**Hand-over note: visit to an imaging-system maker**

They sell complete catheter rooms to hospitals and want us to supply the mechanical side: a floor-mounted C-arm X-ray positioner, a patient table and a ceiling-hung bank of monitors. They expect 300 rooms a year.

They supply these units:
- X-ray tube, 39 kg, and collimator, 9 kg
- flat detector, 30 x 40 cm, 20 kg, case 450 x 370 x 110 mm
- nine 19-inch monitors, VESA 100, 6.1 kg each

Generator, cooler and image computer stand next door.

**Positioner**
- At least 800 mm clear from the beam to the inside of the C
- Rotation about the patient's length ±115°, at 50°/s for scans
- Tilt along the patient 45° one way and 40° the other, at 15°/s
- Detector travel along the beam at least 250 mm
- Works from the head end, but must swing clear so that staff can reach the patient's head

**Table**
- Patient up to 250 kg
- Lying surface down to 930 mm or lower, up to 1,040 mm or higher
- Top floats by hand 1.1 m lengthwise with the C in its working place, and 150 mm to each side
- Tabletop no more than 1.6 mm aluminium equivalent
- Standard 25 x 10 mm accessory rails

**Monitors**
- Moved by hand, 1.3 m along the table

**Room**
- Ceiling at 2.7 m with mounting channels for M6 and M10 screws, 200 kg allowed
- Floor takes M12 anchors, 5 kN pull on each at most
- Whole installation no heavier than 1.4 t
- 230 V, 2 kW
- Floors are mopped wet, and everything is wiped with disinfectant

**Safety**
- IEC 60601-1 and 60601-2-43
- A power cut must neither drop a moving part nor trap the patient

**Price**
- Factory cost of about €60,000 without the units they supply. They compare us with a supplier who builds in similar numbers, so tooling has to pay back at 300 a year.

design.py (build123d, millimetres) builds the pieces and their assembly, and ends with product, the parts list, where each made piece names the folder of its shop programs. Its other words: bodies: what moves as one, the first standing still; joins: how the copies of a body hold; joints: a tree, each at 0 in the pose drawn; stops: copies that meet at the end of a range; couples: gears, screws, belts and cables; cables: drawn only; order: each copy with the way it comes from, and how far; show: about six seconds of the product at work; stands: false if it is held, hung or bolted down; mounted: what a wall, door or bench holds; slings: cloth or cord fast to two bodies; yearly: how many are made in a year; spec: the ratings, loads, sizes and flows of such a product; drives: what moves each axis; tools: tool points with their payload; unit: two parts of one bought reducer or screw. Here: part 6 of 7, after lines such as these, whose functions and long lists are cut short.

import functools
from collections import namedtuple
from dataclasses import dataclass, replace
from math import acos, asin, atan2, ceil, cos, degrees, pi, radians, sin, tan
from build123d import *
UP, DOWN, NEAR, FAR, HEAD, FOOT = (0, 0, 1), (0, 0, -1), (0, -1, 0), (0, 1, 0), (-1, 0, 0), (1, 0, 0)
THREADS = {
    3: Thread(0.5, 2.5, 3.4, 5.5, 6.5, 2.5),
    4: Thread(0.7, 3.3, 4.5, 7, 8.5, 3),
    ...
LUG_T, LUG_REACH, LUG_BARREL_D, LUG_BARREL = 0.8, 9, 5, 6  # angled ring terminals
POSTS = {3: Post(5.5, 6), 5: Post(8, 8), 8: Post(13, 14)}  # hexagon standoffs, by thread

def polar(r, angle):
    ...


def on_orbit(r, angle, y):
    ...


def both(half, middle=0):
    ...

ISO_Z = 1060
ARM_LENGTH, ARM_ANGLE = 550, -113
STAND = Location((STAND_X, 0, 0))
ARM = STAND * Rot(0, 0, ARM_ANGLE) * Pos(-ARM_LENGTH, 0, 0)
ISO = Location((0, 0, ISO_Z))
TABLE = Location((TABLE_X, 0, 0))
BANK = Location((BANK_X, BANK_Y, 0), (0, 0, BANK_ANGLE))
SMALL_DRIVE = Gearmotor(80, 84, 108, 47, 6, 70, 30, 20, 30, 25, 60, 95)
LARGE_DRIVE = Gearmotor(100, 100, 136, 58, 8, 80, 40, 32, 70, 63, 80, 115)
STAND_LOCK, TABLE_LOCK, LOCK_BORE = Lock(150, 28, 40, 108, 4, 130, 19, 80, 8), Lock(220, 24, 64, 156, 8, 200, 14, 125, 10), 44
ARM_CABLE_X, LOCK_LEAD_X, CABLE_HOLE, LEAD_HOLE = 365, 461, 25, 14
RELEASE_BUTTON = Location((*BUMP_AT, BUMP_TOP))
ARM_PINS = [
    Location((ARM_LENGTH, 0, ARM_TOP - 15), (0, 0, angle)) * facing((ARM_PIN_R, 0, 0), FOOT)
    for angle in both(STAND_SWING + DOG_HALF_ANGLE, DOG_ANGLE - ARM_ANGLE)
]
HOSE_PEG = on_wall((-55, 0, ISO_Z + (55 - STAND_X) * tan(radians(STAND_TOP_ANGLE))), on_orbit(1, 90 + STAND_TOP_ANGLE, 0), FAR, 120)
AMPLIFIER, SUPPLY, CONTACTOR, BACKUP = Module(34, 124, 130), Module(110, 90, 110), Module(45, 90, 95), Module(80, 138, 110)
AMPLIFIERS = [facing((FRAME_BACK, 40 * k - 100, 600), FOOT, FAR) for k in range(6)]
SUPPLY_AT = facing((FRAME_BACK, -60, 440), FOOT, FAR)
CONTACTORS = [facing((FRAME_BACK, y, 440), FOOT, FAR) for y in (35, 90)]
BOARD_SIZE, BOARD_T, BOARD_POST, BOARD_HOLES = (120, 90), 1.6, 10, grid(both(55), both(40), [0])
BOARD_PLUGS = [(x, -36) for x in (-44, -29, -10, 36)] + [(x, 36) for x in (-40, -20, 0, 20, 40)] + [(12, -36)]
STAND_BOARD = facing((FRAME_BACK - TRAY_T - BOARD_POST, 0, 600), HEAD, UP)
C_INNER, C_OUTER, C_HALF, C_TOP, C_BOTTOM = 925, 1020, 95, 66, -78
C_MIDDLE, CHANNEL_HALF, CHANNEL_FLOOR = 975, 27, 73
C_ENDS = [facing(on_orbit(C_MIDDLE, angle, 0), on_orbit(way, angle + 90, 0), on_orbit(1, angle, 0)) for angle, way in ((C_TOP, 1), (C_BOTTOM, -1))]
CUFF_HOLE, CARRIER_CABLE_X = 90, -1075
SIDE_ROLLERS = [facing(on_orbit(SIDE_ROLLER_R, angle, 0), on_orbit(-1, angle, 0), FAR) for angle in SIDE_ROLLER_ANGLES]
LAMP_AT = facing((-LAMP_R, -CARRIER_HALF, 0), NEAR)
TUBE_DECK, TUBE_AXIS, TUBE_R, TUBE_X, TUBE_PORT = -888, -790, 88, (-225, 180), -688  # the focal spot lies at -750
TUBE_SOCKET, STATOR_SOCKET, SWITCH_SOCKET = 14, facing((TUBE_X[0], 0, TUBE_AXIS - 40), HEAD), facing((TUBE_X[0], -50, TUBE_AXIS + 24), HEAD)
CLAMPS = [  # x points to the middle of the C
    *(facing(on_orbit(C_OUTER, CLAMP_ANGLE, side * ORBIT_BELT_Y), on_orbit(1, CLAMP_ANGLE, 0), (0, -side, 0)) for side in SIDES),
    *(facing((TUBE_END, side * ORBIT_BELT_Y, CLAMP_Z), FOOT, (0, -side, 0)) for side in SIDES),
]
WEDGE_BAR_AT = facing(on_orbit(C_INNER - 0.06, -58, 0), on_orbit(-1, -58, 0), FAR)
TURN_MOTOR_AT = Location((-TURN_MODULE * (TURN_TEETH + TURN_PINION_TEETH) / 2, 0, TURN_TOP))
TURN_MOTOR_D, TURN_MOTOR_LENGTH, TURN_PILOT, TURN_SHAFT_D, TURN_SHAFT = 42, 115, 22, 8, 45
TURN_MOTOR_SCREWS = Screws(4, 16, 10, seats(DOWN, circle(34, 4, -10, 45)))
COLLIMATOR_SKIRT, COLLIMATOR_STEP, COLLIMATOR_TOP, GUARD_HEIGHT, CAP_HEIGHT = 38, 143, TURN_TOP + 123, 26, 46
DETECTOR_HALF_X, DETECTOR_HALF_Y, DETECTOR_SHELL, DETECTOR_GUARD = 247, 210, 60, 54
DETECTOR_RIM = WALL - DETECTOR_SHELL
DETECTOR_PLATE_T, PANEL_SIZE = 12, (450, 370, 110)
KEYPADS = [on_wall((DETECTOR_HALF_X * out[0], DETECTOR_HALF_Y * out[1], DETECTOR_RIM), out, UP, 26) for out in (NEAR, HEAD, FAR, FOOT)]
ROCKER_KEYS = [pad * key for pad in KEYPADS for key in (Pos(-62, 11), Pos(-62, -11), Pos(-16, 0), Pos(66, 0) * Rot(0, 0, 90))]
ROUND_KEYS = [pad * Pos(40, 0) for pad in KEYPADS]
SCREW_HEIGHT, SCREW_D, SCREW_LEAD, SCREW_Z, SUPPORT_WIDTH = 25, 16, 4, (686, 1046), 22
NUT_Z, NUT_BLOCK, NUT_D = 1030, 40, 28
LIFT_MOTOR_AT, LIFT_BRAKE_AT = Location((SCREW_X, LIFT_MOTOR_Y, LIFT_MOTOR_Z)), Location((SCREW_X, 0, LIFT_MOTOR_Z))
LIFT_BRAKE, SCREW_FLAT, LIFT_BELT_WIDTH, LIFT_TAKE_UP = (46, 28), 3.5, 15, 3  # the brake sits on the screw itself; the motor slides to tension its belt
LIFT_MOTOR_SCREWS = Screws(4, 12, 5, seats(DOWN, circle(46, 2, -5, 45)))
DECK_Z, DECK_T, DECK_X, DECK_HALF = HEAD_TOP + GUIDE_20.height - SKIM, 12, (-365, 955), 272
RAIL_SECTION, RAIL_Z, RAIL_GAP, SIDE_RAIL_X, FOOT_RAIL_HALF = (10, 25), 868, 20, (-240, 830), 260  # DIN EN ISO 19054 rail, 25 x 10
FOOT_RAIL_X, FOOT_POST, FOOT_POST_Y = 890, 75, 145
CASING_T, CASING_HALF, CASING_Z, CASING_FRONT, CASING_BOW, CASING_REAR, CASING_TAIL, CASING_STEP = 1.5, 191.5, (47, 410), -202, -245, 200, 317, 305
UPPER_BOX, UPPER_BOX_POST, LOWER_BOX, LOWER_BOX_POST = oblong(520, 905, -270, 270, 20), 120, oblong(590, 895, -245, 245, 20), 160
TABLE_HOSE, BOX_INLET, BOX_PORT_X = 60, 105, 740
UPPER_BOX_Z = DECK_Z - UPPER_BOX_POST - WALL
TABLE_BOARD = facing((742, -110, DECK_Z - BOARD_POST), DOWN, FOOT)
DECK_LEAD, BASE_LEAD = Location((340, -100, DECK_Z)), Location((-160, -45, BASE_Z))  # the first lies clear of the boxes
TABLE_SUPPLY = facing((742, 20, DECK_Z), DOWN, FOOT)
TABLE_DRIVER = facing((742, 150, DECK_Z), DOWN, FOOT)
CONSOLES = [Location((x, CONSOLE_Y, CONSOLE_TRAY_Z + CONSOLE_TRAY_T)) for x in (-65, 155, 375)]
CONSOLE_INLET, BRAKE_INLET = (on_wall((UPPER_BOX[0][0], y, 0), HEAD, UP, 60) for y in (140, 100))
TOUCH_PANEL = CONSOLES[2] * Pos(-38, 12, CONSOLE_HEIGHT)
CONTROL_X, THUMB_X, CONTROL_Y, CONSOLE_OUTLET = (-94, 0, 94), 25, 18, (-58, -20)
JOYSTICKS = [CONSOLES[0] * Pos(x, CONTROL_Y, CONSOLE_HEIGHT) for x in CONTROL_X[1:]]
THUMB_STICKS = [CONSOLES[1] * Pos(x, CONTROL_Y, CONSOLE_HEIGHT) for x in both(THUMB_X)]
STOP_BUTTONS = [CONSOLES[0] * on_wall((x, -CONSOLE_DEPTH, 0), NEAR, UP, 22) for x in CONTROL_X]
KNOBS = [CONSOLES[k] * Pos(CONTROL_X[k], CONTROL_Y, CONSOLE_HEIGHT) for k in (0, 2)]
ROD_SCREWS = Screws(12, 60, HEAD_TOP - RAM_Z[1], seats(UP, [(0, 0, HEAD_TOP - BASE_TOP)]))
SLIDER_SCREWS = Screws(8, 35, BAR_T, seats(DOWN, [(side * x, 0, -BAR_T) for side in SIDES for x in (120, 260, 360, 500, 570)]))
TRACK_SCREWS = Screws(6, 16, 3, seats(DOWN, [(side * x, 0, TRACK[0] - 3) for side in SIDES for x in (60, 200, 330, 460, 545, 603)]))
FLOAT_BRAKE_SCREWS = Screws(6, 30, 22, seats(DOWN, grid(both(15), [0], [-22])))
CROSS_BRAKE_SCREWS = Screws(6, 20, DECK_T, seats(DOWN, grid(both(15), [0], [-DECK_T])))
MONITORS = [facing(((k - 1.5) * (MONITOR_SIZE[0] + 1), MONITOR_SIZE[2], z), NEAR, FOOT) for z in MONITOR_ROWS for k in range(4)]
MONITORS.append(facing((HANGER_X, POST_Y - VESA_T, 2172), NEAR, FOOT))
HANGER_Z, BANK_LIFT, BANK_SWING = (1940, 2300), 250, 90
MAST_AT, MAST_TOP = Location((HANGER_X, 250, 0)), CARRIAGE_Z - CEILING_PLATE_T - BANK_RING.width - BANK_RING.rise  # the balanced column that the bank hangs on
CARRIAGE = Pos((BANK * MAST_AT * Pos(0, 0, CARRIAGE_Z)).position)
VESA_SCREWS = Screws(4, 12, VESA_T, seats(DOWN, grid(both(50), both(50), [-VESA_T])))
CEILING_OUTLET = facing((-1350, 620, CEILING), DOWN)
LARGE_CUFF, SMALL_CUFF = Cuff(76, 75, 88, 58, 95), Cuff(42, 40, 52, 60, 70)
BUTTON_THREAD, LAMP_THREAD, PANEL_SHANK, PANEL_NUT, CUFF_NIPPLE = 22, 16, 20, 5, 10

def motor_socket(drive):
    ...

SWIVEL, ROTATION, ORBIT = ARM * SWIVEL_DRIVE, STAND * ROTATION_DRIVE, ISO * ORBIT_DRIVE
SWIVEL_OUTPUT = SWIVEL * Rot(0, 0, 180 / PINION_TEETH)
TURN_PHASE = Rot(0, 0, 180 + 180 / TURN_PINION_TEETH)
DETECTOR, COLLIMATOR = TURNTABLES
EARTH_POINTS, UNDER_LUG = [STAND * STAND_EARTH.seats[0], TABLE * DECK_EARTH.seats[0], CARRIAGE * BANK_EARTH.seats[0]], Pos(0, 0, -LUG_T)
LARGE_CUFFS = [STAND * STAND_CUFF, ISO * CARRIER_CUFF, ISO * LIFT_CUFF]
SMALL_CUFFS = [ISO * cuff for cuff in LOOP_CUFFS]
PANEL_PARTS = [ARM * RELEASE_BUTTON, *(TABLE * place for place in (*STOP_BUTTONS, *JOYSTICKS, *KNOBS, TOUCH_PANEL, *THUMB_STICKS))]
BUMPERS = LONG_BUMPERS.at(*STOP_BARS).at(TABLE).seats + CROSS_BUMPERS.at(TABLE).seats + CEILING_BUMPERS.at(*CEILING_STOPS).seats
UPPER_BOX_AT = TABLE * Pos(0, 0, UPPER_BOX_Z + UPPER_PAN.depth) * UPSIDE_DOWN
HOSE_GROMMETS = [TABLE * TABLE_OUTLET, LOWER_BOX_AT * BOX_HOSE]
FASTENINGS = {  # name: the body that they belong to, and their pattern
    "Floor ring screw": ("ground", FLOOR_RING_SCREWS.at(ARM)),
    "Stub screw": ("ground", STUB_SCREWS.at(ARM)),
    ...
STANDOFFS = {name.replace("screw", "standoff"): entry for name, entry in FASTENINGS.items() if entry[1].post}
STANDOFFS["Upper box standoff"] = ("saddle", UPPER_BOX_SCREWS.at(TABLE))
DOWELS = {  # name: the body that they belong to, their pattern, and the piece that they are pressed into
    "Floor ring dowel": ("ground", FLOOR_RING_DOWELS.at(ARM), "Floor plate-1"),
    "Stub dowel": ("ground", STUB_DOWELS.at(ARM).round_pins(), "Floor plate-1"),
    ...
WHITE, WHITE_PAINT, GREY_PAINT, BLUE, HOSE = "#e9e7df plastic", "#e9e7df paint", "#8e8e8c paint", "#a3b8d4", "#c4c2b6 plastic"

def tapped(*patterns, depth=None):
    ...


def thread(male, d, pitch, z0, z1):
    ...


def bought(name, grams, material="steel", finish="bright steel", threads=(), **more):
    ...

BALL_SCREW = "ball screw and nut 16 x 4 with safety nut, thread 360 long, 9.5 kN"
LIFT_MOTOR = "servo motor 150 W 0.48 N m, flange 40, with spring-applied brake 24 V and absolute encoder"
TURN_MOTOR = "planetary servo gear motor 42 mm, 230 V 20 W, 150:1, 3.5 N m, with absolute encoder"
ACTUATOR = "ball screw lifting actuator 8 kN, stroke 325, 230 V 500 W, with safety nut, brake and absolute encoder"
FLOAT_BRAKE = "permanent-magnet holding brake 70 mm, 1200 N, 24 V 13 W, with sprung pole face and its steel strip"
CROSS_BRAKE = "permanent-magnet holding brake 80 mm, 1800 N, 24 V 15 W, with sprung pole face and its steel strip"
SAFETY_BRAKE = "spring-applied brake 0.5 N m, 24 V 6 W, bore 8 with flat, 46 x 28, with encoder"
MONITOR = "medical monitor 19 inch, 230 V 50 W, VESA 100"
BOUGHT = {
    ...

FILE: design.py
    "Detector safety edge": bought("safety contact edge 12 x 26, joined to a ring 1750 long", 400, "rubber EPDM", BLUE + " rubber"),
    "Collimator safety edge": bought("safety contact edge 12 x 26, joined to a ring 1050 long", 240, "rubber EPDM", BLUE + " rubber"),
    "Bank safety edge": bought("safety contact edge 26 x 24 for a 32 mm tube, 1870 long, joined to a contact pad 150 x 170 x 20", 1100, "rubber EPDM", BLUE + " rubber"),
    "Double key": bought("self-adhesive membrane switch, two keys", 1, "PET", "#565a86 plastic"),
    "Single key": bought("self-adhesive membrane switch, one key", 1, "PET", "#565a86 plastic"),
    "Console key": bought("self-adhesive membrane switch, three keys", 2, "PET", "#8d8796 plastic"),
    "Grid release strip": bought("self-adhesive ribbon switch 310 long", 4, "PET", "dark grey plastic"),
    "Ball screw": bought(BALL_SCREW, 620, "bearing steel", threads=thread(True, SCREW_D, SCREW_LEAD, *SCREW_Z)),
    "Ball nut": bought(BALL_SCREW, 220, "bearing steel", "grey steel", thread(False, SCREW_D, SCREW_LEAD, -NUT_BLOCK, 10)),
    "Support bearing": bought("ball screw support bearing unit, bore 12, centre height 25", 340, finish="blackened steel"),
    "Lift stator": bought(LIFT_MOTOR, 750, finish="black paint", threads=tapped(LIFT_MOTOR_SCREWS)),
    "Lift rotor": bought(LIFT_MOTOR, 170),
    "Lift brake": bought(SAFETY_BRAKE, 260, finish="black paint", threads=tapped(LIFT_MOTOR_SCREWS)),
    "Lift brake disc": bought(SAFETY_BRAKE, 30),
    "Turn motor": bought(TURN_MOTOR, 600, finish="black paint", threads=tapped(TURN_MOTOR_SCREWS)),
    "Turn motor shaft": bought(TURN_MOTOR, 50),
    "Pinion bearing inner ring": {"bought": "BEARING 6803"},
    "Pinion bearing outer ring": {"bought": "BEARING 6803"},
    "Set screw": {"bought": "ISO4026 M4x6"},
    "Actuator case": bought(ACTUATOR, 11000, finish="dark grey paint"),
    "Actuator rod": bought(ACTUATOR, 4000, threads=tapped(ROD_SCREWS)),
    "Bellows": bought("folded bellows of coated fabric 560 x 440, 120 to 480 long", 1500, "fabric", "#141618 rubber"),
    "Float brake": bought(FLOAT_BRAKE, 1100, finish="zinc steel", threads=tapped(FLOAT_BRAKE_SCREWS)),
    "Brake strip": bought(FLOAT_BRAKE, 2460, finish="zinc steel"),
    "Cross brake": bought(CROSS_BRAKE, 900, finish="zinc steel", threads=tapped(CROSS_BRAKE_SCREWS)),
    "Cross brake strip": bought(CROSS_BRAKE, 1080, finish="zinc steel"),
    "Rail spacer": bought(f"spacer sleeve 6.4 x 16 x {RAIL_GAP}", 26, "stainless steel", "stainless steel"),
    "Foot rail spacer": bought(f"spacer sleeve 6.4 x 16 x {FOOT_POST}", 100, "stainless steel", "stainless steel"),
    "Tube plug": bought("ribbed rubber tube plug 32", 10, "rubber", "#b08a78 rubber"),
    "Monitor": bought(MONITOR, 5500, "ABS", "#2b302f plastic", tapped(VESA_SCREWS)),
    "Screen": bought(MONITOR, 600, "glass", "#161d28 plastic"),
    **{name: {"bought": f"{p.standard} M{p.d}x{p.length}"} for name, (_, p) in FASTENINGS.items()},
    **{name: {"bought": f"ISO2338 {p.d}x{p.length}"} for name, (_, p, _) in DOWELS.items() if not p.relieved},
    **{
        name: bought(f"hardened and ground diamond dowel pin {p.d} p6 x {p.length}", round(0.0045 * p.d**2 * p.length, 1), "bearing steel", "ground steel")
        for name, (_, p, _) in DOWELS.items() if p.relieved
    },
    **{
        name: bought(f"hexagon standoff M{p.d} x {p.post}, male and female", round(p.post * p.d**2 / 58), finish="zinc steel",
                     threads=thread(True, p.d, THREADS[p.d].pitch, 0, -POSTS[p.d].stud) + thread(False, p.d, THREADS[p.d].pitch, p.post, max(p.post - 10, 2)))
        for name, (_, p) in STANDOFFS.items()
    },
}


def one(*names):
    return [f"{name}-1" for name in names]


def some(name, first, last):
    return [f"{name}-{k}" for k in range(first, last + 1)]


def motor_case(axis):
    return one(f"{axis} gearbox", f"{axis} stator", f"{axis} brake", f"{axis} motor encoder")


def earthing(k):
    return [f"Earth lock washer-{k}", f"Earth lug-{k}"]


def turntable_top(k):
    return [f"Turn plate-{k}", f"Turn bearing outer ring-{k}", f"Turn motor-{k}", f"Pinion housing-{k}", f"Pinion bearing outer ring-{k}"]


BODIES = {
    "ground": ["Floor plate-1"],
    "arm": one("Slewing inner ring", "Swivel arm", "Arm cover", "Arm side cover", "Release button", "Ring nut", "Lock body", "Main bearing outer ring") + some("Encoder reader", 1, 2) + some("Stop pin", 4, 5) + motor_case("Swivel"),
    "swivel pinion": one("Swivel output shaft", "Short key", "Swivel pinion", "End washer"),
    "swivel rotor": one("Swivel rotor"),
    "stand": [
        *one("Stand hub", "Stand frame", "Main bearing inner ring", "Lock armature", "Motor plate", "Jack bar", "Hose yoke", "Board tray", "Power supply", "Motion board"), *some("Rotation belt", 1, 2),
        *one("Near stand shell", "Far stand shell", "Hose peg", "Large cuff", "Large cuff nut"), *motor_case("Rotation"),
        *some("Servo amplifier", 1, 6), *some("Contactor", 1, 2), "Encoder ring-2", "Encoder reader-3", "Main bearing outer ring-2", "Stop dog-1", *some("Plate washer", 1, 4),
        *earthing(1),
    ],

    "rotation pulley": one("Rotation output shaft", "Long key", "Rotation pulley") + ["End washer-2"],
    "rotation rotor": one("Rotation rotor"),
    "carrier": [
        *one("Rotation shaft", "Rotation wheel", "Carrier body", "Near carrier cover", "Far carrier cover", "Ready lamp", "Lamp nut", "Orbit reader"), *motor_case("Orbit"),
        *some("Carrier cheek", 1, 2), *some("Track roller", 1, 8), *some("Side roller", 1, 4), *some("Side roller pin", 1, 4), *some("Belt idler", 1, 4),
        *some("Eccentric washer", 1, 12), *some("Eccentric nut", 1, 12), *some("Finger guard", 1, 4),
        *some("Side roller shim", 1, 4), *some("Set screw", 3, 6), *some("Orbit belt loop", 1, 2), "Main bearing inner ring-2", "Encoder ring-3", "Large cuff-2", "Large cuff nut-2",
    ],
    "orbit pulley": one("Orbit output shaft", "Orbit encoder ring") + some("Orbit pulley", 1, 2) + some("Short key", 2, 3) + some("End washer", 3, 4),
    "orbit rotor": one("Orbit rotor"),
    "C": [
        *one("C profile", "Tube bracket", "Tube unit", "Wedge bar", "Near tube shell", "Far tube shell", "Lift bracket", "Rail plate", "Lift brake"),
        *one("Lift stator", "Lift belt", "Near lift shell", "Far lift shell", "Small cuff", "Small cuff nut"), *some("End buffer", 1, 4), *some("Stop block", 1, 4), *some("Belt clamp", 1, 4),
        *(copy for name in ("Inner running wire", "Outer running wire", "Flank strip", "Orbit belt", "Lift rail", "Support bearing", "Motor shelf") for copy in some(name, 1, 2)), "Belt guard-1",
        "Large cuff-3", "Large cuff nut-3", "Turn gear-2", "Turn bearing inner ring-2", *one("Tube earth lug", "Tube earth lock washer", "Lift hood"),
    ],
    "ball screw": one("Ball screw", "Lift pulley", "Lift brake disc"),
    "lift rotor": ["Lift rotor-1", "Lift pulley-2"],
    "slide": [*one("Lift slide", "Ball nut", "Nut block", "Near slide shell", "Far slide shell"), *some("Lift block", 1, 4), *turntable_top(1), "Small cuff-2", "Small cuff nut-2"],
    "detector": [
        *one("Turn gear", "Turn bearing inner ring", "Detector plate", "Flat detector", "Detector shell", "Detector safety edge", "Detector guard", "Grid release strip"),
        *some("Double key", 1, len(ROCKER_KEYS)), *some("Single key", 1, len(ROUND_KEYS)),
    ],
    "detector pinion": one("Turn motor shaft", "Turn pinion", "Set screw", "Pinion bearing inner ring"),
    "collimator": one("Collimator", "Collimator cover", "Collimator safety edge", "Collimator cap") + turntable_top(2),
    "collimator pinion": ["Turn motor shaft-2", "Turn pinion-2", "Set screw-2", "Pinion bearing inner ring-2"],
    "column": [
        *one("Ring shim", "Column base", "Column", "Base grommet", "Hose grommet", "Actuator case", "Casing", "Casing back", "Table reader"), *some("Column gusset", 1, 2),
        *some("Ram block", 1, 4), "Main bearing inner ring-3", "Table lock armature-1", *some("Stop pin", 1, 2),
    ],
    "head": one("Ram", "Ram cap", "Actuator rod", "Table head", "Stop post", "Bellows", "Cross brake strip", "Cross tape") + some("Ram gusset", 1, 2) + some("Ram rail", 1, 2) + some("Cross block", 1, 8),
    "saddle": [
        *one("Saddle deck", "Lift driver", "Upper box", "Lower box", "Hose guard"), "Power supply-2", "Motion board-2", "Hose grommet-2", *some("Float brake", 1, 2), *some("Bumper", 1, 10),
        *some("Cross rail", 1, 4), *some("Cross bar", 1, 2), *some("Roller bar", 1, 2), *some("Stop bar", 1, 2), *some("Float slider", 1, 2), *earthing(2),
        *one("Cross brake", "Cross reader", "Long reader", "Backup battery"), *some("Deck grommet", 1, 2),
    ],
    "top": [
        *one("Tabletop", "Stop lug", "Foot board", "Body pad", "Foot pad", "Foot rail", "Console tray", "Joystick console", "Collimator console", "Panel console", "Top earth lug", "Top earth lock washer"),
        *(copy for name in ("Side beam", "Side rail", "End plate", "Foot rail spacer", "Joystick", "Thumb stick", "Palm switch", "Brake strip") for copy in some(name, 1, 2)), *some("Lug washer", 1, 4),
        *some("Rail spacer", 1, 8), *some("Stop button", 1, 3), *some("Ring nut", 2, 11), "Touch panel-1", *some("Console key", 1, 4), *some("Float rail", 1, 2), "Long tape-1", *some("Cord grommet", 1, 3), *some("Cap nut", 1, 7),
        *one("Body pad cover", "Foot pad cover", "Body pad liner", "Foot pad liner"),
    ],
    "carriage": [*one("Ceiling plate", "Bank bearing inner ring"), *some("Ceiling block", 1, 4), *some("Mast stop", 1, 2), *some("Stop block", 5, 8), *earthing(3)],
    "mast": one("Mast case", "Bank bearing outer ring"),
    "bank": [
        *one("Mast ram", "Hanger foot", "Bank hanger", "Bank link", "Bank post", "Monitor shelf", "Bank handle", "Handle clamp", "Bank safety edge"),
        *some("Cross tube", 1, 2), *some("Tube plug", 1, 2), *(copy for name in ("Monitor plate", "Monitor", "Screen") for copy in some(name, 1, len(MONITORS))),
    ],
}
for fastener, (owner, pattern, *_) in (FASTENINGS | STANDOFFS | DOWELS).items():
    BODIES[owner] += some(fastener, 1, len(pattern.seats))


def way(place, axis=UP):
    return [round(v, 6) for v in (place * Pos(axis)).position - place.position]


def hinge(name, on, moves, place, **more):
    return {"name": name, "type": "hinge", "on": on, "moves": moves, "at": place.position, "axis": way(place), **more}


def slide(name, on, moves, place, axis, travel, **more):
    return {"name": name, "type": "slide", "on": on, "moves": moves, "at": place.position, "axis": axis, "range": travel, **more}


def put(copies, side=UP, travel=300, **more):
    return {"put": [copies] if isinstance(copies, str) else copies, "from": side, "travel": travel, **more}


def fasten(name, first=1, last=None, clear=2):
    """A step for each direction from which these screws or standoffs are driven."""
    pattern, steps = (FASTENINGS | STANDOFFS)[name][1], {}
    for k, seat in list(enumerate(pattern.seats, 1))[first - 1:last]:
        steps.setdefault(tuple(way(seat)), []).append(f"{name}-{k}")
    return [put(copies, side, (POSTS[pattern.d].stud if name in STANDOFFS else pattern.length) + clear) for side, copies in steps.items()]


def group(name, steps, side, travel):
    return [{"group": name, "steps": steps}, put("@" + name, side, travel)]


def gearmotor_steps(axis, output, keys):
    return [put(motor_case(axis) + one(f"{axis} output shaft", f"{axis} rotor")), put(keys, way(output, FOOT), 10)]


def press_dowels(name):
    return put(some(name, 1, 2), way(DOWELS[name][1].seats[0]), 30)


def press_round_and_diamond(name, k=1):
    return put([f"{name} dowel-{k}", f"{name} diamond dowel-{k}"], way(DOWELS[name + " dowel"][1].seats[k - 1]), 30)


def screw_bumpers(first, last):
    return put(some("Bumper", first, last), way(BUMPERS[first - 1]), 30)


def orbit_pulley_steps(k):
    side = (NEAR, FAR)[k - 1]
    return [put(f"Orbit pulley-{k}", side), put(f"End washer-{k + 2}", side), *fasten("Orbit pulley screw", k, k)]


def thread_belts(copies):
    return {"put": copies, "in_place": "threaded"}


def earth_steps(k, screw):
    return [*(put(copy, way(EARTH_POINTS[k - 1]), 20) for copy in earthing(k)), *fasten(screw)]


def through_wall(part, nut, place):
    return [put(part, way(place), 25), put(nut, way(place, DOWN), 22)]


def turntable_steps(name, k):
    return [
        put([f"Turn bearing outer ring-{k}", f"Turn bearing inner ring-{k}"], DOWN, 40), *fasten(f"{name} ring screw"),
        put([f"Turn motor-{k}", f"Turn motor shaft-{k}"], UP, 520), *fasten(f"{name} motor screw"),
        put(f"Pinion housing-{k}", DOWN, 60), *fasten(f"{name} housing screw"),
        *group(f"pinion {k}", [put(f"Turn pinion-{k}"), put([f"Pinion bearing inner ring-{k}", f"Pinion bearing outer ring-{k}"], UP, 40)], DOWN, 40),
        put(f"Set screw-{k}", way(TURN_PHASE, FOOT), 20),
        put(f"Turn gear-{k}", DOWN, 60), *fasten(f"{name} gear screw"),
    ]


def cheek_steps(k):
    """The eccentrics go in loose, backed off from the C."""
    inward, pair = (FAR, NEAR)[k - 1], (2 * k - 1, 2 * k)
    return [
        put(f"Carrier cheek-{k}"), put(some("Side roller", *pair), inward, 40), put(some("Side roller shim", *pair), inward, 40),
        *(put(f"Side roller pin-{n}", way(place), 80) for n, place in zip(pair, SIDE_ROLLERS)),
        put(some("Track roller", 4 * k - 3, 4 * k) + some("Belt idler", *pair), inward, 40),
        put(some("Finger guard", *pair), inward, 40), *fasten("Finger guard screw", 4 * k - 3, 4 * k),
    ]


def setting_steps(k):
    """With the C between the cheeks, each roller is turned onto its wire and each idler into its belt, and locked."""
    outward, studs = (NEAR, FAR)[k - 1], (*range(4 * k - 3, 4 * k + 1), 2 * k + 7, 2 * k + 8)
    return [put(some("Set screw", 2 * k + 1, 2 * k + 2), outward, 10), *(put([f"Eccentric {name}-{n}" for n in studs], outward, 20) for name in ("washer", "nut"))]


def beam_steps(k):
    inward, outward, (rail, slider) = (FAR, NEAR)[k - 1], (NEAR, FAR)[k - 1], (len(pattern.seats) for pattern in (TRACK_SCREWS, SLIDER_SCREWS))
    steps = [put(f"Side beam-{k}"), put([f"Float rail-{k}", f"Float slider-{k}"], inward, 100), *fasten("Float rail screw", rail * (k - 1) + 1, rail * k)]
    return [*group(f"beam {k}", steps, outward, 300), *fasten("Float slider screw", slider * (k - 1) + 1, slider * k, 30)]


def pad_steps(name):
    return group(name.lower(), [put(f"{name} liner-1"), put(f"{name}-1"), put(f"{name} cover-1")], UP, 300)


def console_steps(name, controls, first_nut):
    steps = [step for k, part in enumerate(controls, first_nut) for step in through_wall(part, f"Ring nut-{k}", PANEL_PARTS[k - 1])]
    return group(name.lower(), [put(one(name)), *steps], UP, 200)


BASE_ORDER = [
    put("Floor plate-1"), put(some("Floor anchor", 1, 7)), put("Floor trim-1"), put("Floor seal-1"), press_dowels("Floor ring dowel"), press_round_and_diamond("Stub"),
    put(one("Slewing ring gear", "Slewing inner ring")), *fasten("Floor ring screw"),
    put("Encoder stub-1"), *fasten("Stub screw"), put("Encoder ring-1"),
    *group("swivel arm", [put("Swivel arm-1"), press_dowels("Arm dowel")], UP, 300),
    *fasten("Arm screw"), press_dowels("Stand ring dowel"), put("Encoder reader-1"), *fasten("Swivel reader screw"),
    *group("swivel drive", [*gearmotor_steps("Swivel", SWIVEL_OUTPUT, "Short key-1"), put("Swivel pinion-1", DOWN), put("End washer-1", DOWN), *fasten("Swivel pinion screw")], UP, 300),
    *fasten("Swivel drive screw"),
    put(one("Lock body", "Lock armature")), *fasten("Stand lock screw"), *(put(f"Stop pin-{k}", way(ARM * pin), 100) for k, pin in enumerate(ARM_PINS, 4)),
    *fasten("Stand reader standoff"), put("Encoder reader-2"), *fasten("Stand reader screw"),
    *group("stand bearing", [put(one("Main bearing outer ring", "Main bearing inner ring")), put("Stop dog-1", DOWN), *fasten("Dog screw")], UP, 300),
    *fasten("Stand ring screw"), *fasten("Arm cover standoff"),
]
FROM_THE_BACK = [[0, 0, 150], [-500, 0, 0]]
STAND_ORDER = [
    *group("stand", [put("Stand frame-1"), put("Stand hub-1", DOWN), *fasten("Frame screw"), put("Encoder ring-2", DOWN)], UP, 300),
    {"put": some("Hub screw", 1, 12), "path": FROM_THE_BACK}, {"put": some("Hub lock screw", 1, 4), "path": FROM_THE_BACK},
    press_dowels("Rotation ring dowel"), put(["Main bearing outer ring-2", "Main bearing inner ring-2"], FOOT), *fasten("Rotation ring screw"),
    put("Rotation shaft-1", FOOT), put("Carrier body-1", FOOT), *fasten("Carrier screw"),
    put("Encoder ring-3", HEAD), *fasten("Rotation reader standoff"), put("Encoder reader-3", HEAD), *fasten("Rotation reader screw"),
    put("Rotation wheel-1", HEAD), *fasten("Wheel screw"),
    *group("rotation drive", [
        *gearmotor_steps("Rotation", ROTATION, "Long key-1"), put("Motor plate-1", FOOT), *fasten("Rotation drive screw"),
        put("Rotation pulley-1", FOOT), put("End washer-2", FOOT), *fasten("Rotation pulley screw"), {"put": some("Rotation belt", 1, 2), "path": [[0, 0, -60], [100, 0, 0]]},
    ], HEAD, 300), put(some("Plate washer", 1, 4), HEAD, 20), *fasten("Motor plate screw"),
    put("Jack bar-1", NEAR, 320), *fasten("Jack bar screw"), *fasten("Jack screw"),
    *group("electronics", [
        put("Board tray-1"), put([*some("Servo amplifier", 1, 6), *some("Contactor", 1, 2), "Power supply-1"], FOOT), *fasten("Stand module screw"),
        *fasten("Stand board standoff"), put("Motion board-1", HEAD), *fasten("Stand board screw"), *earth_steps(1, "Stand earth screw"),
    ], HEAD, 300), *fasten("Tray screw"),
]
ALONG_THE_C = {"at": ISO.position, "axis": FAR, "angle": C_TOP - C_BOTTOM + 1}
C_ORDER = [
    *group("orbit drive", [
        *gearmotor_steps("Orbit", ORBIT, some("Short key", 2, 3)), put("Orbit encoder ring-1", FAR, 60), put("Orbit reader-1", FAR, 60), *fasten("Orbit reader screw"),
    ], FAR, 300), *fasten("Orbit drive screw"),
    *orbit_pulley_steps(1), *orbit_pulley_steps(2), thread_belts(some("Orbit belt loop", 1, 2)), press_round_and_diamond("Cheek"), press_round_and_diamond("Cheek", 2),
    *group("far cheek", cheek_steps(2), FAR, 200), *fasten("Cheek screw", 9),
    *group("C", [
        put("C profile-1"), put(some("Inner running wire", 1, 2) + some("Outer running wire", 1, 2), FOOT, 100, turn=ALONG_THE_C),
        put(["Flank strip-1", *some("Stop block", 1, 2)], NEAR), put(["Flank strip-2", *some("Stop block", 3, 4)], FAR), *fasten("Buffer screw"),
        put(some("End buffer", 1, 2), NEAR), put(some("End buffer", 3, 4), FAR), press_round_and_diamond("Bracket"), press_round_and_diamond("Bracket", 2),
        put("Lift bracket-1", way(C_ENDS[0])), put("Tube bracket-1", way(C_ENDS[1])), *fasten("Bracket screw"),
        put("Wedge bar-1", way(WEDGE_BAR_AT)), *fasten("Wedge bar screw"), put("Tube unit-1"), *fasten("Tube screw"),
        put("Tube earth lock washer-1", HEAD, 20), put("Tube earth lug-1", HEAD, 20), *fasten("Tube earth screw"),
        put("Orbit belt-1", NEAR), put("Orbit belt-2", FAR), put(some("Belt clamp", 1, 2), way(CLAMPS[0])), put(some("Belt clamp", 3, 4), FOOT), *fasten("Belt clamp screw"),
    ], NEAR, 400),
    *group("near cheek", cheek_steps(1), NEAR, 200), *fasten("Cheek screw", 1, 8), *setting_steps(1), *setting_steps(2),
]
IMAGING_ORDER = [
    *group("lift", [
        put("Rail plate-1"), put(some("Lift rail", 1, 2), FOOT), *fasten("Lift rail screw"), put(["Lift block-1", "Lift block-3"]), put(["Lift block-2", "Lift block-4"]),
        *group("spindle", [
            put(one("Ball screw", "Ball nut")), put("Nut block-1", DOWN, 450), *fasten("Ball nut screw"),
            put("Support bearing-1", DOWN), put("Support bearing-2"),
            *group("lift brake", [put("Motor shelf-2"), put(one("Lift brake", "Lift brake disc")), *fasten("Lift brake screw")], DOWN, 100), put("Lift pulley-1", DOWN),
        ], HEAD, 150), *fasten("Support screw"),
        *group("lift motor", [put("Motor shelf-1"), put(one("Lift stator", "Lift rotor")), *fasten("Lift motor screw"), put("Lift pulley-2", DOWN)], HEAD, 150),
        *fasten("Motor shelf screw"), thread_belts(one("Lift belt")), put("Belt guard-1", HEAD, 100), *fasten("Belt guard screw"),
    ], FOOT, 300), *fasten("Rail plate screw"),
    *group("slide", [put("Lift slide-1"), put("Turn plate-1", DOWN), *fasten("Slide foot screw"), *turntable_steps("Detector", 1)], FOOT, 300),
    *fasten("Lift block screw"), *fasten("Nut block screw"),
    *group("detector", [
        put("Flat detector-1"), put("Detector plate-1"), *fasten("Panel screw"), put("Detector shell-1"), *fasten("Detector shell screw"),
        put("Detector safety edge-1", DOWN), put("Detector guard-1", DOWN), put("Grid release strip-1", HEAD, 20),
        *(put([*some("Double key", 4 * k - 3, 4 * k), f"Single key-{k}"], way(pad), 20) for k, pad in enumerate(KEYPADS, 1)),
    ], DOWN, 200), *fasten("Detector base screw"),
    *group("collimator turntable", [put("Turn plate-2"), *turntable_steps("Collimator", 2)], UP, 200),
    put(some("Collimator base screw", 1, 4)), put("Collimator-1"), *fasten("Collimator screw", clear=130),
]
COVER_ORDER = [
    *fasten("Tube shell standoff"), *fasten("Nose standoff"), put("Near tube shell-1", NEAR), put("Far tube shell-1", FAR), *fasten("Tube shell screw"), *fasten("Nose screw"), *fasten("Wedge screw"),
    *fasten("Collimator cover standoff", clear=130), put("Collimator cover-1"), *fasten("Collimator cover screw"), put("Collimator safety edge-1"), put("Collimator cap-1"),
    put("Lift hood-1", FOOT), *fasten("Hood screw"), *fasten("Slide shell standoff"), *fasten("Slide strip standoff"), put("Near slide shell-1", NEAR),
    *group("far slide shell", [put("Far slide shell-1"), *through_wall("Small cuff-2", "Small cuff nut-2", SMALL_CUFFS[1])], FAR, 300), *fasten("Slide shell screw"), *fasten("Slide strip screw"),
    *fasten("Lift shell standoff"), put("Near lift shell-1", NEAR),
    *group("far lift shell", [
        put("Far lift shell-1"), *through_wall("Small cuff-1", "Small cuff nut-1", SMALL_CUFFS[0]), *through_wall("Large cuff-3", "Large cuff nut-3", LARGE_CUFFS[2]),
    ], FAR, 300), *fasten("Lift shell screw"),
    *fasten("Carrier cover standoff"),
    *group("near carrier cover", [put("Near carrier cover-1"), *through_wall("Ready lamp-1", "Lamp nut-1", LAMP_AT)], NEAR, 300),
    *group("far carrier cover", [put("Far carrier cover-1"), *through_wall("Large cuff-2", "Large cuff nut-2", LARGE_CUFFS[1])], FAR, 300), *fasten("Carrier cover screw"),
    *group("hose yoke", [put("Hose yoke-1"), *through_wall("Large cuff-1", "Large cuff nut-1", LARGE_CUFFS[0])], HEAD, 300), *fasten("Yoke screw"),
    *fasten("Stand front standoff"), put("Near stand shell-1", NEAR),
    *group("far stand shell", [put("Far stand shell-1"), put("Hose peg-1", way(HOSE_PEG), 30), *fasten("Peg screw")], FAR, 300),
    *fasten("Stand shell screw"), *fasten("Stand front screw"), put("Ceiling outlet-1", DOWN),
    *group("arm cover", [put("Arm cover-1"), *through_wall("Release button-1", "Ring nut-1", PANEL_PARTS[0])], way(ARM, NEAR), 400), put("Arm side cover-1", way(ARM, FAR), 400),
    *fasten("Arm cover screw"), *fasten("Arm side screw"),
]
TABLE_ORDER = [
    put("Table foot-1"), put("Stop pin-3"), press_dowels("Table ring dowel"), put(some("Floor anchor", 8, 11)), put(one("Table lock body", "Table lock armature")), *fasten("Table lock screw"),
    put(["Main bearing outer ring-3", "Main bearing inner ring-3"]), *fasten("Table ring screw"), put("Table tape-1"), put("Ring shim-1"),
    *group("column", [
        put("Column base-1"), put("Column-1"), put(some("Column gusset", 1, 2)), put(some("Stop pin", 1, 2), DOWN), put("Base grommet-1"),
        put("Table reader-1", DOWN), *fasten("Table reader screw"),
    ], UP, 300), *fasten("Column screw"), *fasten("Column lock screw"),
    put(one("Actuator case", "Actuator rod"), UP, 600), *fasten("Actuator screw"),
    *group("ram", [
        put("Ram-1"), put(some("Ram gusset", 1, 2), FOOT), put("Ram cap-1"), put(some("Ram rail", 1, 2), HEAD), *fasten("Ram rail screw"),
        put(some("Ram block", 1, 4)[::2], UP, 400), put(some("Ram block", 1, 4)[1::2], UP, 400),
    ], UP, 600), *fasten("Ram block screw", clear=15),
    *fasten("Casing standoff"), *fasten("Casing back standoff"), put("Casing-1", HEAD, 700), *fasten("Casing screw"), put("Casing back-1", FOOT), put("Hose grommet-1", FOOT, 20), *fasten("Casing back screw"),
    put("Bellows-1", UP, 400),
    *group("saddle", [
        put("Saddle deck-1"), put(some("Roller bar", 1, 2)), *fasten("Roller bar screw"), put("Stop bar-1", HEAD), put("Stop bar-2", FOOT), *fasten("Stop bar screw"),
        screw_bumpers(1, 2), screw_bumpers(3, 4), screw_bumpers(5, 7), screw_bumpers(8, 10),
        put(some("Deck grommet", 1, 2)), put(one("Cross brake", "Cross reader"), DOWN), *fasten("Cross brake screw"), *fasten("Cross reader screw"),
        *group("brakes", [put("Cross bar-2"), put(some("Float brake", 1, 2)), *fasten("Float brake screw")], UP, 200), put("Cross bar-1"), *fasten("Cross bar screw"), *earth_steps(2, "Deck earth screw"),
        *fasten("Long reader standoff"), put("Long reader-1"), *fasten("Long reader screw"),
        put(some("Cross rail", 1, 4), DOWN), *fasten("Cross rail screw"), put(some("Cross block", 1, 8)[::2], NEAR), put(some("Cross block", 1, 8)[1::2], FAR),
        *group("table head", [put("Table head-1"), put(one("Cross brake strip", "Cross tape"))], DOWN, 300), *fasten("Cross block screw"),
        put("Hose guard-1", DOWN), *fasten("Guard screw"),
        put(["Power supply-2", "Lift driver-1", "Backup battery-1"], DOWN), *fasten("Table module screw"), *fasten("Table board standoff"), put("Motion board-2", DOWN), *fasten("Table board screw"),
        *fasten("Upper box standoff"), put("Upper box-1", DOWN), *fasten("Lower box standoff"), put("Lower box-1", DOWN), *fasten("Lower box screw"),
        put("Hose grommet-2", way(HOSE_GROMMETS[1]), 20),
    ], UP, 300), *fasten("Head screw"), *fasten("Rod screw"), put("Stop post-1"), *fasten("Stop post screw"),
    *beam_steps(1), *beam_steps(2), put("Foot board-1"),
    *group("tabletop", [put("Tabletop-1"), put("Stop lug-1", DOWN), put(some("Lug washer", 1, 4)), *fasten("Lug screw")], UP, 200), *fasten("Tabletop screw"), put([*some("Brake strip", 1, 2), "Long tape-1"], FOOT, 1400),
    put(["End plate-1", *some("Rail spacer", 1, 4)], NEAR), put("Side rail-1", NEAR), put(["End plate-2", *some("Rail spacer", 5, 8)], FAR), put("Side rail-2", FAR),
    *fasten("Side rail screw"), *fasten("End plate screw"), put(some("Foot rail spacer", 1, 2)), put("Foot rail-1"), *fasten("Foot rail screw"),
    put("Console tray-1", NEAR), *fasten("Console tray screw"), *fasten("Console standoff"), put("Top earth lock washer-1", UP, 20), put("Top earth lug-1", UP, 20), *fasten("Top earth screw"),
    put(some("Cap nut", 1, 7) + some("Cord grommet", 1, 3), DOWN, 20),
    *console_steps("Joystick console", some("Stop button", 1, 3) + some("Joystick", 1, 2) + one("Palm switch"), 2),
    *console_steps("Panel console", ["Palm switch-2", "Touch panel-1"], 8), *console_steps("Collimator console", some("Thumb stick", 1, 2), 10), *fasten("Console screw"),
    put(some("Console key", 1, 4), UP, 20), *pad_steps("Body pad"), *pad_steps("Foot pad"),
]
BANK_ORDER = [
    put(some("Ceiling rail", 1, 2), DOWN), put(some("Ceiling block", 1, 4)[1::2], HEAD, 800), put(some("Ceiling block", 1, 4)[::2], HEAD, 800),
    put(some("Ceiling stop", 1, 2), DOWN), *fasten("Ceiling stop screw"), screw_bumpers(11, 12), screw_bumpers(13, 14),
    *group("mast", [
        put(one("Mast case", "Mast ram")), put(one("Bank bearing outer ring", "Bank bearing inner ring")), *fasten("Mast screw"),
        put("Ceiling plate-1"), *fasten("Bank ring screw"), put(some("Mast stop", 1, 2), DOWN), *fasten("Mast stop screw"), *earth_steps(3, "Bank earth screw"),
        put(some("Stop block", 5, 8), DOWN), *fasten("Striker screw"),
    ], DOWN, 300), *fasten("Carriage screw"),
    *group("monitor frame", [
        put("Hanger foot-1"), put("Bank hanger-1"), put("Bank link-1"), put("Bank post-1", way(BANK, FOOT)), put(some("Cross tube", 1, 2), way(BANK, NEAR)),
        put([*some("Monitor plate", 1, 9), "Monitor shelf-1", "Bank handle-1"], way(BANK, NEAR)),
        put("Handle clamp-1", way(BANK, NEAR)), *fasten("Handle clamp screw"), put("Bank safety edge-1", DOWN),
    ], way(BANK, NEAR), 400), *fasten("Hanger foot screw"),
    put(some("Tube plug", 1, 2)),
    *(put([f"Monitor-{k}", f"Screen-{k}"], way(BANK, NEAR)) for k in range(1, len(MONITORS) + 1)), *fasten("Monitor screw", 1, 32), *fasten("Monitor screw", 33),
]


# ---------------------------------------------------------------- hoses and cables


def run(body, frame, *points):
    return [(body, (frame * Pos(point)).position) for point in points]


def headings(path):
    points = [point for _, point in path]
    legs = [b - a for a, b in zip(points, points[1:])]
    return [(a / a.length**2 + b / b.length**2).normalized() for a, b in zip(legs[:1] + legs, legs + legs[-1:])]


def beside(path, r, angle):
    """The way of one core in a bundle: off the middle by r, and carried round the bends without twist."""
    side, core = Vector(1, 1, 1), []
    for (body, point), heading in zip(path, headings(path)):
        side = (side - heading * side.dot(heading)).normalized()
        across, up = polar(r, angle)
        core.append((body, point + side * across + heading.cross(side) * up))
    return core


def elbow(body, place, cuff):
    """From a cuff's mouth to the inside of the cover."""
    r = cuff.stand - 8
    corner = r - r * cos(radians(45))
    return run(body, place, (cuff.reach, 0, cuff.stand), (r + 8, 0, cuff.stand), (corner, 0, cuff.stand - corner), (0, 0, 0), (0, 0, -CUFF_NIPPLE))


def hose(start, end, cuff, middle):
    """A hose's way between two cuffs, each given as its body and place."""
    first, last = (run(*mount, (cuff.reach - 10, 0, cuff.stand), (cuff.reach, 0, cuff.stand)) if mount else [] for mount in (start, end))
    return first + middle + last[::-1]


def cable(d, finish, *runs):
    path = [spot for part in runs for spot in part]
    return {"d": d, "finish": finish, "through": [[body, point, heading] for (body, point), heading in zip(path, headings(path))]}


def twin(d, path):
    """A switch's two leads, side by side."""
    return [cable(d, finish, beside(path, 0.6 * d, angle)) for finish, angle in (("red rubber", 0), ("black rubber", 180))]


AT_STAND, AT_CARRIER, AT_LIFT = zip(("stand", "carrier", "C"), LARGE_CUFFS)
AT_HOUSING, AT_SLIDE = zip(("C", "slide"), SMALL_CUFFS)
CEILING_DROP = [
    *run("ground", CEILING_OUTLET, (0, 0, 0), (0, 0, 130), (0, 0, 160)), *run("ground", Location(), (-1480, 600, 2425), (-1750, 545, 2370), (-1800, 505, 2200), (-1592, 450, 1895)),
    *run("stand", Location(), (-1560, 450, 1608), (-1616, 440, 1440), (-1672, 330, 1265)),
]
C_LOOP = [
    *run("carrier", Location(), (-1085, 212, 815), (-930, 228, 718), (-775, 245, 790)),
    *run("C", Location(), (-757, 255, 1010), (-850, 255, 1343), (-800, 230, 1620), (-620, 195, 1870)),
]
# 480 long; the cuffs swivel after it, and with the detector right down their mouths are 265 apart.
LIFT_LOOP = run("C", ISO, (-335, 190, 645), (-310, 245, 603)) + run("slide", ISO, (-212, 275, 598), (-132, 222, 628))
TABLE_LOOP = [
    *run("column", TABLE, (CASING_REAR - 10, -105, 150), (CASING_REAR + 10, -105, 150), (345, -85, 115), (505, 35, 150)),
    *run("saddle", TABLE, (505, 60, 370), (500, 5, 550), (LOWER_BOX[0][0] - 8, 0, UPPER_BOX_Z - 1 - BOX_INLET), (LOWER_BOX[0][0] + 12, 0, UPPER_BOX_Z - 1 - BOX_INLET)),
]

INTO_STAND = CEILING_DROP + elbow(*AT_STAND, LARGE_CUFF)
THROUGH_SHAFT = run("stand", STAND, (-160, 0, 1130)) + run("carrier", STAND, (-70, 0, ISO_Z), (-45, 0, ISO_Z), (185, 0, ISO_Z), (235, 18, ISO_Z), (253, 70, ISO_Z))
UP_TO_LIFT = elbow(*AT_CARRIER, LARGE_CUFF)[::-1] + C_LOOP + elbow(*AT_LIFT, LARGE_CUFF) + run("C", ISO, (-305, 72, 915))
DOWN_THE_C = run("C", ISO, (-324, 18, 914)) + run("C", ISO * C_ENDS[0], (0, 0, 22)) + run("C", ISO, *(on_orbit(C_MIDDLE - 2, angle, 0) for angle in range(63, -64, -9)))
TRUNK = INTO_STAND + THROUGH_SHAFT + UP_TO_LIFT + DOWN_THE_C
IN_STAND, IN_CARRIER, IN_LIFT = len(INTO_STAND), len(INTO_STAND + THROUGH_SHAFT) - 2, len(TRUNK) - len(DOWN_THE_C)
CORES = [beside(TRUNK, 7, angle) for angle in (0, 180)] + [beside(TRUNK, 19.5, 36 * k) for k in range(10)] + [beside(TRUNK, 10, angle) for angle in (90, 270)]
TO_SLIDE = elbow(*AT_HOUSING, SMALL_CUFF)[::-1] + LIFT_LOOP + elbow(*AT_SLIDE, SMALL_CUFF) + run("slide", SMALL_CUFFS[1], (0, 0, -41))
CONSOLE_LOOP = [(-122, 628), (-80, 478), (10, 339), (104, 331), (199, 462), (283, 560), (305, 680)]
BANK_DROP = run("carriage", CARRIAGE, (0, 0, 0), (0, 0, -40)) + run("bank", BANK * MAST_AT * Pos(0, 0, HANGER_Z[0]), (0, 0, 0), (0, 0, -25), (0, 30, -85))
UP_TO_SHELF = run("bank", BANK * MAST_AT * Pos(0, 0, HANGER_Z[0]), (70, 90, -55))
THROUGH_DECK = run("saddle", UPPER_BOX_AT * BRAKE_INLET, (0, 0, -12), (0, 0, 10)) + run("saddle", TABLE * DECK_LEAD, (70, 0, -52), (10, 0, -30), (0, 0, -5), (0, 0, DECK_T + 5))


def terminal(module, place, end=1, x=0):
    """The last stretch of a cable, square into one of a module's two plugs."""
    return [(place * Pos(x, end * module.height / 4, module.depth + out)).position for out in (8, 0)]


def from_amplifier(k, core):
    """From an amplifier's upper plug, up past the ribs and round the belt wheel into the hollow shaft."""
    side = 1 if k > 2 else -1
    rise = [(28, 40 * k - 100, 660), (-15, side * 85, 690), (-20 - 4 * k, side * 108, 800), (-100, side * 110, 900), (-140, side * 85, 990 + 4 * k), (-125, side * 35, 1045)]
    return run("stand", STAND, *terminal(AMPLIFIER, AMPLIFIERS[k])[::-1], *rise) + core[IN_STAND + 1:]


def side_terminal(place, end, side, module=SUPPLY):
    """Sideways into a plug of a module in the table's box."""
    return [(place * Pos(side * out, end * module.height / 4, module.depth - 5)).position for out in (20, 10)]


def board_plug(place, k):
    """Down onto one of the board's plugs."""
    return [(place * Pos(*BOARD_PLUGS[k], BOARD_T + out)).position for out in (30, 10, 0)]


def down_to_arm(x, y):
    """From the foot of the stand through its hub and lock, to the underside of the arm."""
    return run("stand", STAND, (x, y, 330), (x, y, 200)) + run("arm", STAND, (x, y, 125))


def under_arm(y):
    return run("arm", ARM, (490, y, 62), (410, y, 42), (ARM_CABLE_X + 3, y, 68))


def from_board(k):
    return run("stand", STAND, *board_plug(STAND_BOARD, k)[::-1], (-170, 8 * k, 470), (-125, 8 * k, 355), (-40, 4 * k, 362))


def table_feed(k):
    return beside(TABLE_LOOP, 14, 90 * k)


def into_boxes(y):
    return run("saddle", TABLE, (690, y, 605), (BOX_PORT_X, y, 665), (BOX_PORT_X, y, 685))


def from_console(k, x):
    """From the switches under a console's top, out through its floor."""
    console, switch = CONSOLES[k], TABLE * (KNOBS[0], THUMB_STICKS[0], TOUCH_PANEL)[k] * Pos(0, 0, -PANEL_SHANK)
    return run("top", switch, (x, 0, 0), (x, 0, -5)) + run("top", TABLE * console * Pos(*CONSOLE_OUTLET), (x + 5, 6, 9), (x, 0, -4), (x, 0, -14))


def from_table_board(k, angle):
    """From one of the table board's plugs, out of its box and up through the deck."""
    plug = board_plug(TABLE_BOARD, k)
    return run("saddle", TABLE, *plug[::-1], plug[0] + (-30, -2 * k, -20), (600, -112, 754)) + beside(THROUGH_DECK, 2.9, angle)


def round_collimator(side, r):
    """Outside the pinion's track, up through the tube's roof, and into a loop that rolls round the collimator as it turns."""
    def turns(*spots):
        return [(*polar(radius, side * angle), z) for radius, angle, z in spots]

    fixed = [(-190, side * 100, 12), (-120, side * 114, 12), (20, side * 114, 12), *turns((r + 6, 42, 16), (r, 5, 28), (r + 8, -24, 43), (126, -60, 48), (126, -76, 52))]
    return run("C", COLLIMATOR, *fixed) + run("collimator", COLLIMATOR, *turns((126, -88, 78), (126, -76, 104), (126, -60, 108), (124, -32, 108)))


def link(module, first, second, end):
    """From one module's plug to the next one's."""
    start, stop = terminal(module, first, end, 6), terminal(module, second, end, -6)
    return run("stand", STAND, *start[::-1], (start[0] + stop[0]) / 2 + (12, 0, 0), *stop)


def earth(body, frame, screw):
    """Into the ring lug under an earth screw."""
    return run(body, frame * screw.seats[0], (LUG_REACH, 0, LUG_BARREL + 8), (LUG_REACH, 0, LUG_BARREL))


def into_tube(socket):
    return run("C", ISO * socket, (0, 0, TUBE_SOCKET + 23), (0, 0, TUBE_SOCKET))


def jumper(first, second):
    """From the back of one control to the back of the next."""
    start, end = (run("top", TABLE * place * Pos(0, y, -PANEL_SHANK), (0, 0, 0), (0, 0, -3), (x, 0, -13), (1.5 * x, 0, -13)) for place, x, y in ((first, 10, 4), (second, -10, -4)))
    return start + end[::-1]


def key_tail(key, stick):
    """From a key on a console, through its top, to the inputs of a joystick."""
    return run("top", TABLE * key, (0, 0, 0), (0, 0, -8), (0, 6, -30)) + run("top", TABLE * stick * Pos(0, -8, -PANEL_SHANK), (0, -8, -12), (0, 0, -4), (0, 0, 0))


def tail(place):
    """From a key or the safety edge, straight in to its plug on the side of the detector."""
    start, (length, width, _) = place.position, PANEL_SIZE
    return run("detector", DETECTOR, start, (max(-length / 2, min(start.X, length / 2)), max(-width / 2, min(start.Y, width / 2)), start.Z))


EDGE_TAIL = Pos(DETECTOR_HALF_X - 9, 0, DETECTOR_RIM - GUARD_HEIGHT / 2)
CONTROL_CHAINS = ([KNOBS[0], *JOYSTICKS], [KNOBS[0], STOP_BUTTONS[1]], STOP_BUTTONS, THUMB_STICKS, [TOUCH_PANEL, KNOBS[1]])
POWER, SIGNAL, HIGH_VOLTAGE, COOLANT, VIDEO, EARTH = "orange rubber", "grey rubber", "black rubber", "blue rubber", "black rubber", "#9ab82a rubber"
CABLES = [
    cable(75, HOSE, hose(None, AT_STAND, LARGE_CUFF, CEILING_DROP)),
    cable(75, HOSE, hose(AT_CARRIER, AT_LIFT, LARGE_CUFF, C_LOOP)),
    cable(40, HOSE, hose(AT_HOUSING, AT_SLIDE, SMALL_CUFF, LIFT_LOOP)),
    cable(TABLE_HOSE, HOSE, TABLE_LOOP),
    *(cable(14, HIGH_VOLTAGE, CORES[k], run("C", ISO, (-372, y / 2, -842), (-262, y, TUBE_AXIS), (TUBE_X[0] - TUBE_SOCKET, y, TUBE_AXIS))) for k, y in enumerate(both(22))),  # W1, W2
    *(cable(10, COOLANT, CORES[k], run("C", ISO, (-385, y, -832), (-262, y, TUBE_AXIS + 42), (TUBE_X[0] - TUBE_SOCKET, y, TUBE_AXIS + 42))) for k, y in zip((2, 7), both(22))),
    cable(10, POWER, CORES[3][:IN_STAND], run("stand", STAND, (-185, 40, 1140), (-175, 85, 1040), (-180, 88, 1000), (-178, 85, 900), (-175, 95, 600), (-125, 90, 514), (-100, 90, 512), (0, 90, 520), (32, 90, 490), *terminal(CONTACTOR, CONTACTORS[1]))),  # W3
    cable(6, POWER, run("stand", STAND, *terminal(CONTACTOR, CONTACTORS[1], -1)[::-1], (18, 62, 418), *terminal(CONTACTOR, CONTACTORS[0], -1))),  # W4
    cable(6, POWER, run("stand", STAND, *terminal(CONTACTOR, CONTACTORS[1], 1, -6)[::-1], (45, 10, 440), *terminal(SUPPLY, SUPPLY_AT, -1))),  # W5
    *(cable(6, POWER, run("stand", STAND, *terminal(CONTACTOR, CONTACTORS[0])[::-1], (62, place.position.Y / 2 + 17, 520), *terminal(AMPLIFIER, place, -1))) for place in AMPLIFIERS),  # W6
    cable(6, SIGNAL, run("stand", STAND, *terminal(SUPPLY, SUPPLY_AT)[::-1], (30, -60, 488), (0, -60, 512), (-125, -55, 512), (-172, -40, 535), *board_plug(STAND_BOARD, 0))),  # W7
    cable(5, SIGNAL, run("stand", STAND, *terminal(CONTACTOR, CONTACTORS[0], 1, 6)[::-1], (16, 40, 488), (-10, 40, 512), (-125, 30, 512), (-176, 0, 545), *board_plug(STAND_BOARD, 1))),  # W8
    cable(3, SIGNAL, link(CONTACTOR, *CONTACTORS, -1)),
    cable(6, SIGNAL, CORES[4][:IN_STAND], run("stand", STAND, (-195, 45, 1140), (-195, 85, 1040), (-195, 90, 960), (-195, 90, 700), (-180, 20, 630), *board_plug(STAND_BOARD, 9))),  # W9
    cable(
        8, POWER, run("stand", STAND, *terminal(AMPLIFIER, AMPLIFIERS[0])[::-1], (70, -85, 590), (65, -25, 410)), down_to_arm(10, 0), under_arm(-5),
        run("arm", ARM, (ARM_CABLE_X - 5, -25, 105), (335, -62, 122), (300, -67, 125), (130, -70, 126), (78, -76, 126)), run("arm", SWIVEL * motor_socket(SMALL_DRIVE), (0, 0, 8), (0, 0, 0)),
    ),  # W10

    cable(
        8, POWER, run("stand", STAND, *terminal(AMPLIFIER, AMPLIFIERS[1])[::-1], (48, -45, 658), (0, 20, 675), (-10, 85, 740), (-70, 104, 850), (-120, 97, 900), (-160, 80, 955)),
        run("stand", ROTATION * motor_socket(LARGE_DRIVE), (0, 0, 8), (0, 0, 0)),
    ),  # W11
    cable(
        8, POWER, from_amplifier(2, CORES[3][:IN_CARRIER]), run("carrier", ISO, (-1110, -10, -35), (CARRIER_CABLE_X, 0, -125), (CARRIER_CABLE_X + 6, 0, -158), (-1055, 5, -195)),
        run("carrier", ORBIT * motor_socket(SMALL_DRIVE), (0, 0, 8), (0, 0, 0)),
    ),  # W12
    cable(8, POWER, from_amplifier(3, CORES[4][:IN_LIFT]), run("C", ISO, (-280, 35, 880)), run("C", ISO * LIFT_MOTOR_AT, (0, 0, 145), (0, 0, 135))),  # W13
    cable(4, POWER, run("C", ISO * LIFT_MOTOR_AT, (-10, 0, 135), (-14, 0, 152), (-42, -5, 148)), run("C", ISO * LIFT_BRAKE_AT, (-50, 5, 32), (-33, 0, 14), (-LIFT_BRAKE[0] / 2, 0, 14))),
    cable(
        6, POWER, from_amplifier(4, CORES[5][:IN_LIFT]), run("C", ISO, (-310, 35, 860), (-315, 75, 800)), beside(TO_SLIDE, 5, 90),
        run("slide", ISO, (-88, 14, 763)), run("slide", DETECTOR * TURN_MOTOR_AT, (0, 0, TURN_MOTOR_LENGTH + 8), (0, 0, TURN_MOTOR_LENGTH)),
    ),  # W14
    cable(
        8, SIGNAL, CORES[6][:IN_LIFT], run("C", ISO, (-322, 30, 860), (-322, 75, 800)), beside(TO_SLIDE, 5, -90),
        run("slide", ISO, (-74, 26, 750), (-44, 22, 695), (-5, 8, 640)), run("detector", DETECTOR, (0, 0, 20), (0, 0, -DETECTOR_PLATE_T)),
    ),  # W15
    cable(
        6, POWER, from_amplifier(5, CORES[8]), run("C", ISO, (-392, -8, -828), (-290, -45, -720)), round_collimator(-1, 88),
        run("collimator", COLLIMATOR, (126, 0, 135), *((*polar(125, angle), 160) for angle in (-45, -70, -95, -125)), (-90, -55, 163), (-88, -19, 163)),
    ),  # W16
    cable(
        8, SIGNAL, CORES[9], run("C", ISO, (-392, 6, -828), (-290, 45, -720)), round_collimator(1, 100),
        run("collimator", COLLIMATOR, (108, -22, 108), (82, 0, 108), (60, 0, 108)),
    ),  # W17
    cable(4, SIGNAL, from_board(3), down_to_arm(-10, 0), under_arm(6), run("arm", ARM, (ARM_CABLE_X - 5, 25, 100), (335, 62, 108), (300, 67, 110), (100, 70, 110), (-90, 90, 105), (-130, 35, 92), (-108, 0, 85), (-96, 0, 85))),  # W18
    cable(
        4, SIGNAL, from_board(4), down_to_arm(0, 10),
        run("arm", ARM, (505, 3, 95), (LOCK_LEAD_X, 3, 122), (LOCK_LEAD_X, 3, 160), (490, 80, 172), (580, 98, 172), (628, 68, 176), (650, 38, 198), (655, 6, 205), (646, 0, 205)),
    ),  # W19
    cable(4, SIGNAL, run("stand", STAND, *board_plug(STAND_BOARD, 5)[::-1], (-170, -70, 700), (-145, -100, 860), (-110, -100, 900), (-25, -105, 912), (-8, -70, 922), (-10, -15, 930), (-12, 0, 952), (-12, 0, 964))),  # W20
    cable(4, SIGNAL, from_board(6), down_to_arm(0, -10), run("arm", ARM, (505, -3, 95), (LOCK_LEAD_X - 2, -3, 122), (LOCK_LEAD_X - 2, -3, 156), (468, -3, 171), (ARM_LENGTH - STAND_LOCK.d / 2, -3, 172))),  # W21
    cable(
        4, SIGNAL, from_board(7), down_to_arm(0, 0), run("arm", ARM, (490, -40, 60), (400, -150, 48), (355, -195, 90), (347, -180, 170)), run("arm", ARM * RELEASE_BUTTON, (0, 0, -PANEL_SHANK)),
    ),  # W22
    cable(
        4, SIGNAL, run("stand", STAND, *board_plug(STAND_BOARD, 8)[::-1], (-180, -80, 700), (-170, -85, 980), (-125, -30, 1050)), CORES[10][IN_STAND + 1:IN_CARRIER],
        run("carrier", ISO * LAMP_AT, (0, 0, -90), (0, 0, -PANEL_SHANK - 8), (0, 0, -PANEL_SHANK)),
    ),  # W23
    cable(
        10, POWER, run("ground", TABLE, (0, 0, 0), (0, 0, 30)), run("column", TABLE, (0, 0, 100), (15, -50, 150), (110, -105, 150)), table_feed(0), into_boxes(-2),
        run("saddle", TABLE, *terminal(SUPPLY, TABLE_SUPPLY)),
    ),  # W24
    cable(
        8, POWER, run("column", TABLE, (70, -32, 300), (70, -42, 300), (95, -95, 240)), table_feed(2), into_boxes(15)[:2], run("saddle", TABLE, (BOX_PORT_X + 15, 10, 692), (BOX_PORT_X + 70, 40, 702)),
        run("saddle", TABLE, (BOX_PORT_X + 65, 105, 708), *side_terminal(TABLE_DRIVER, 1, 1)),
    ),  # W25
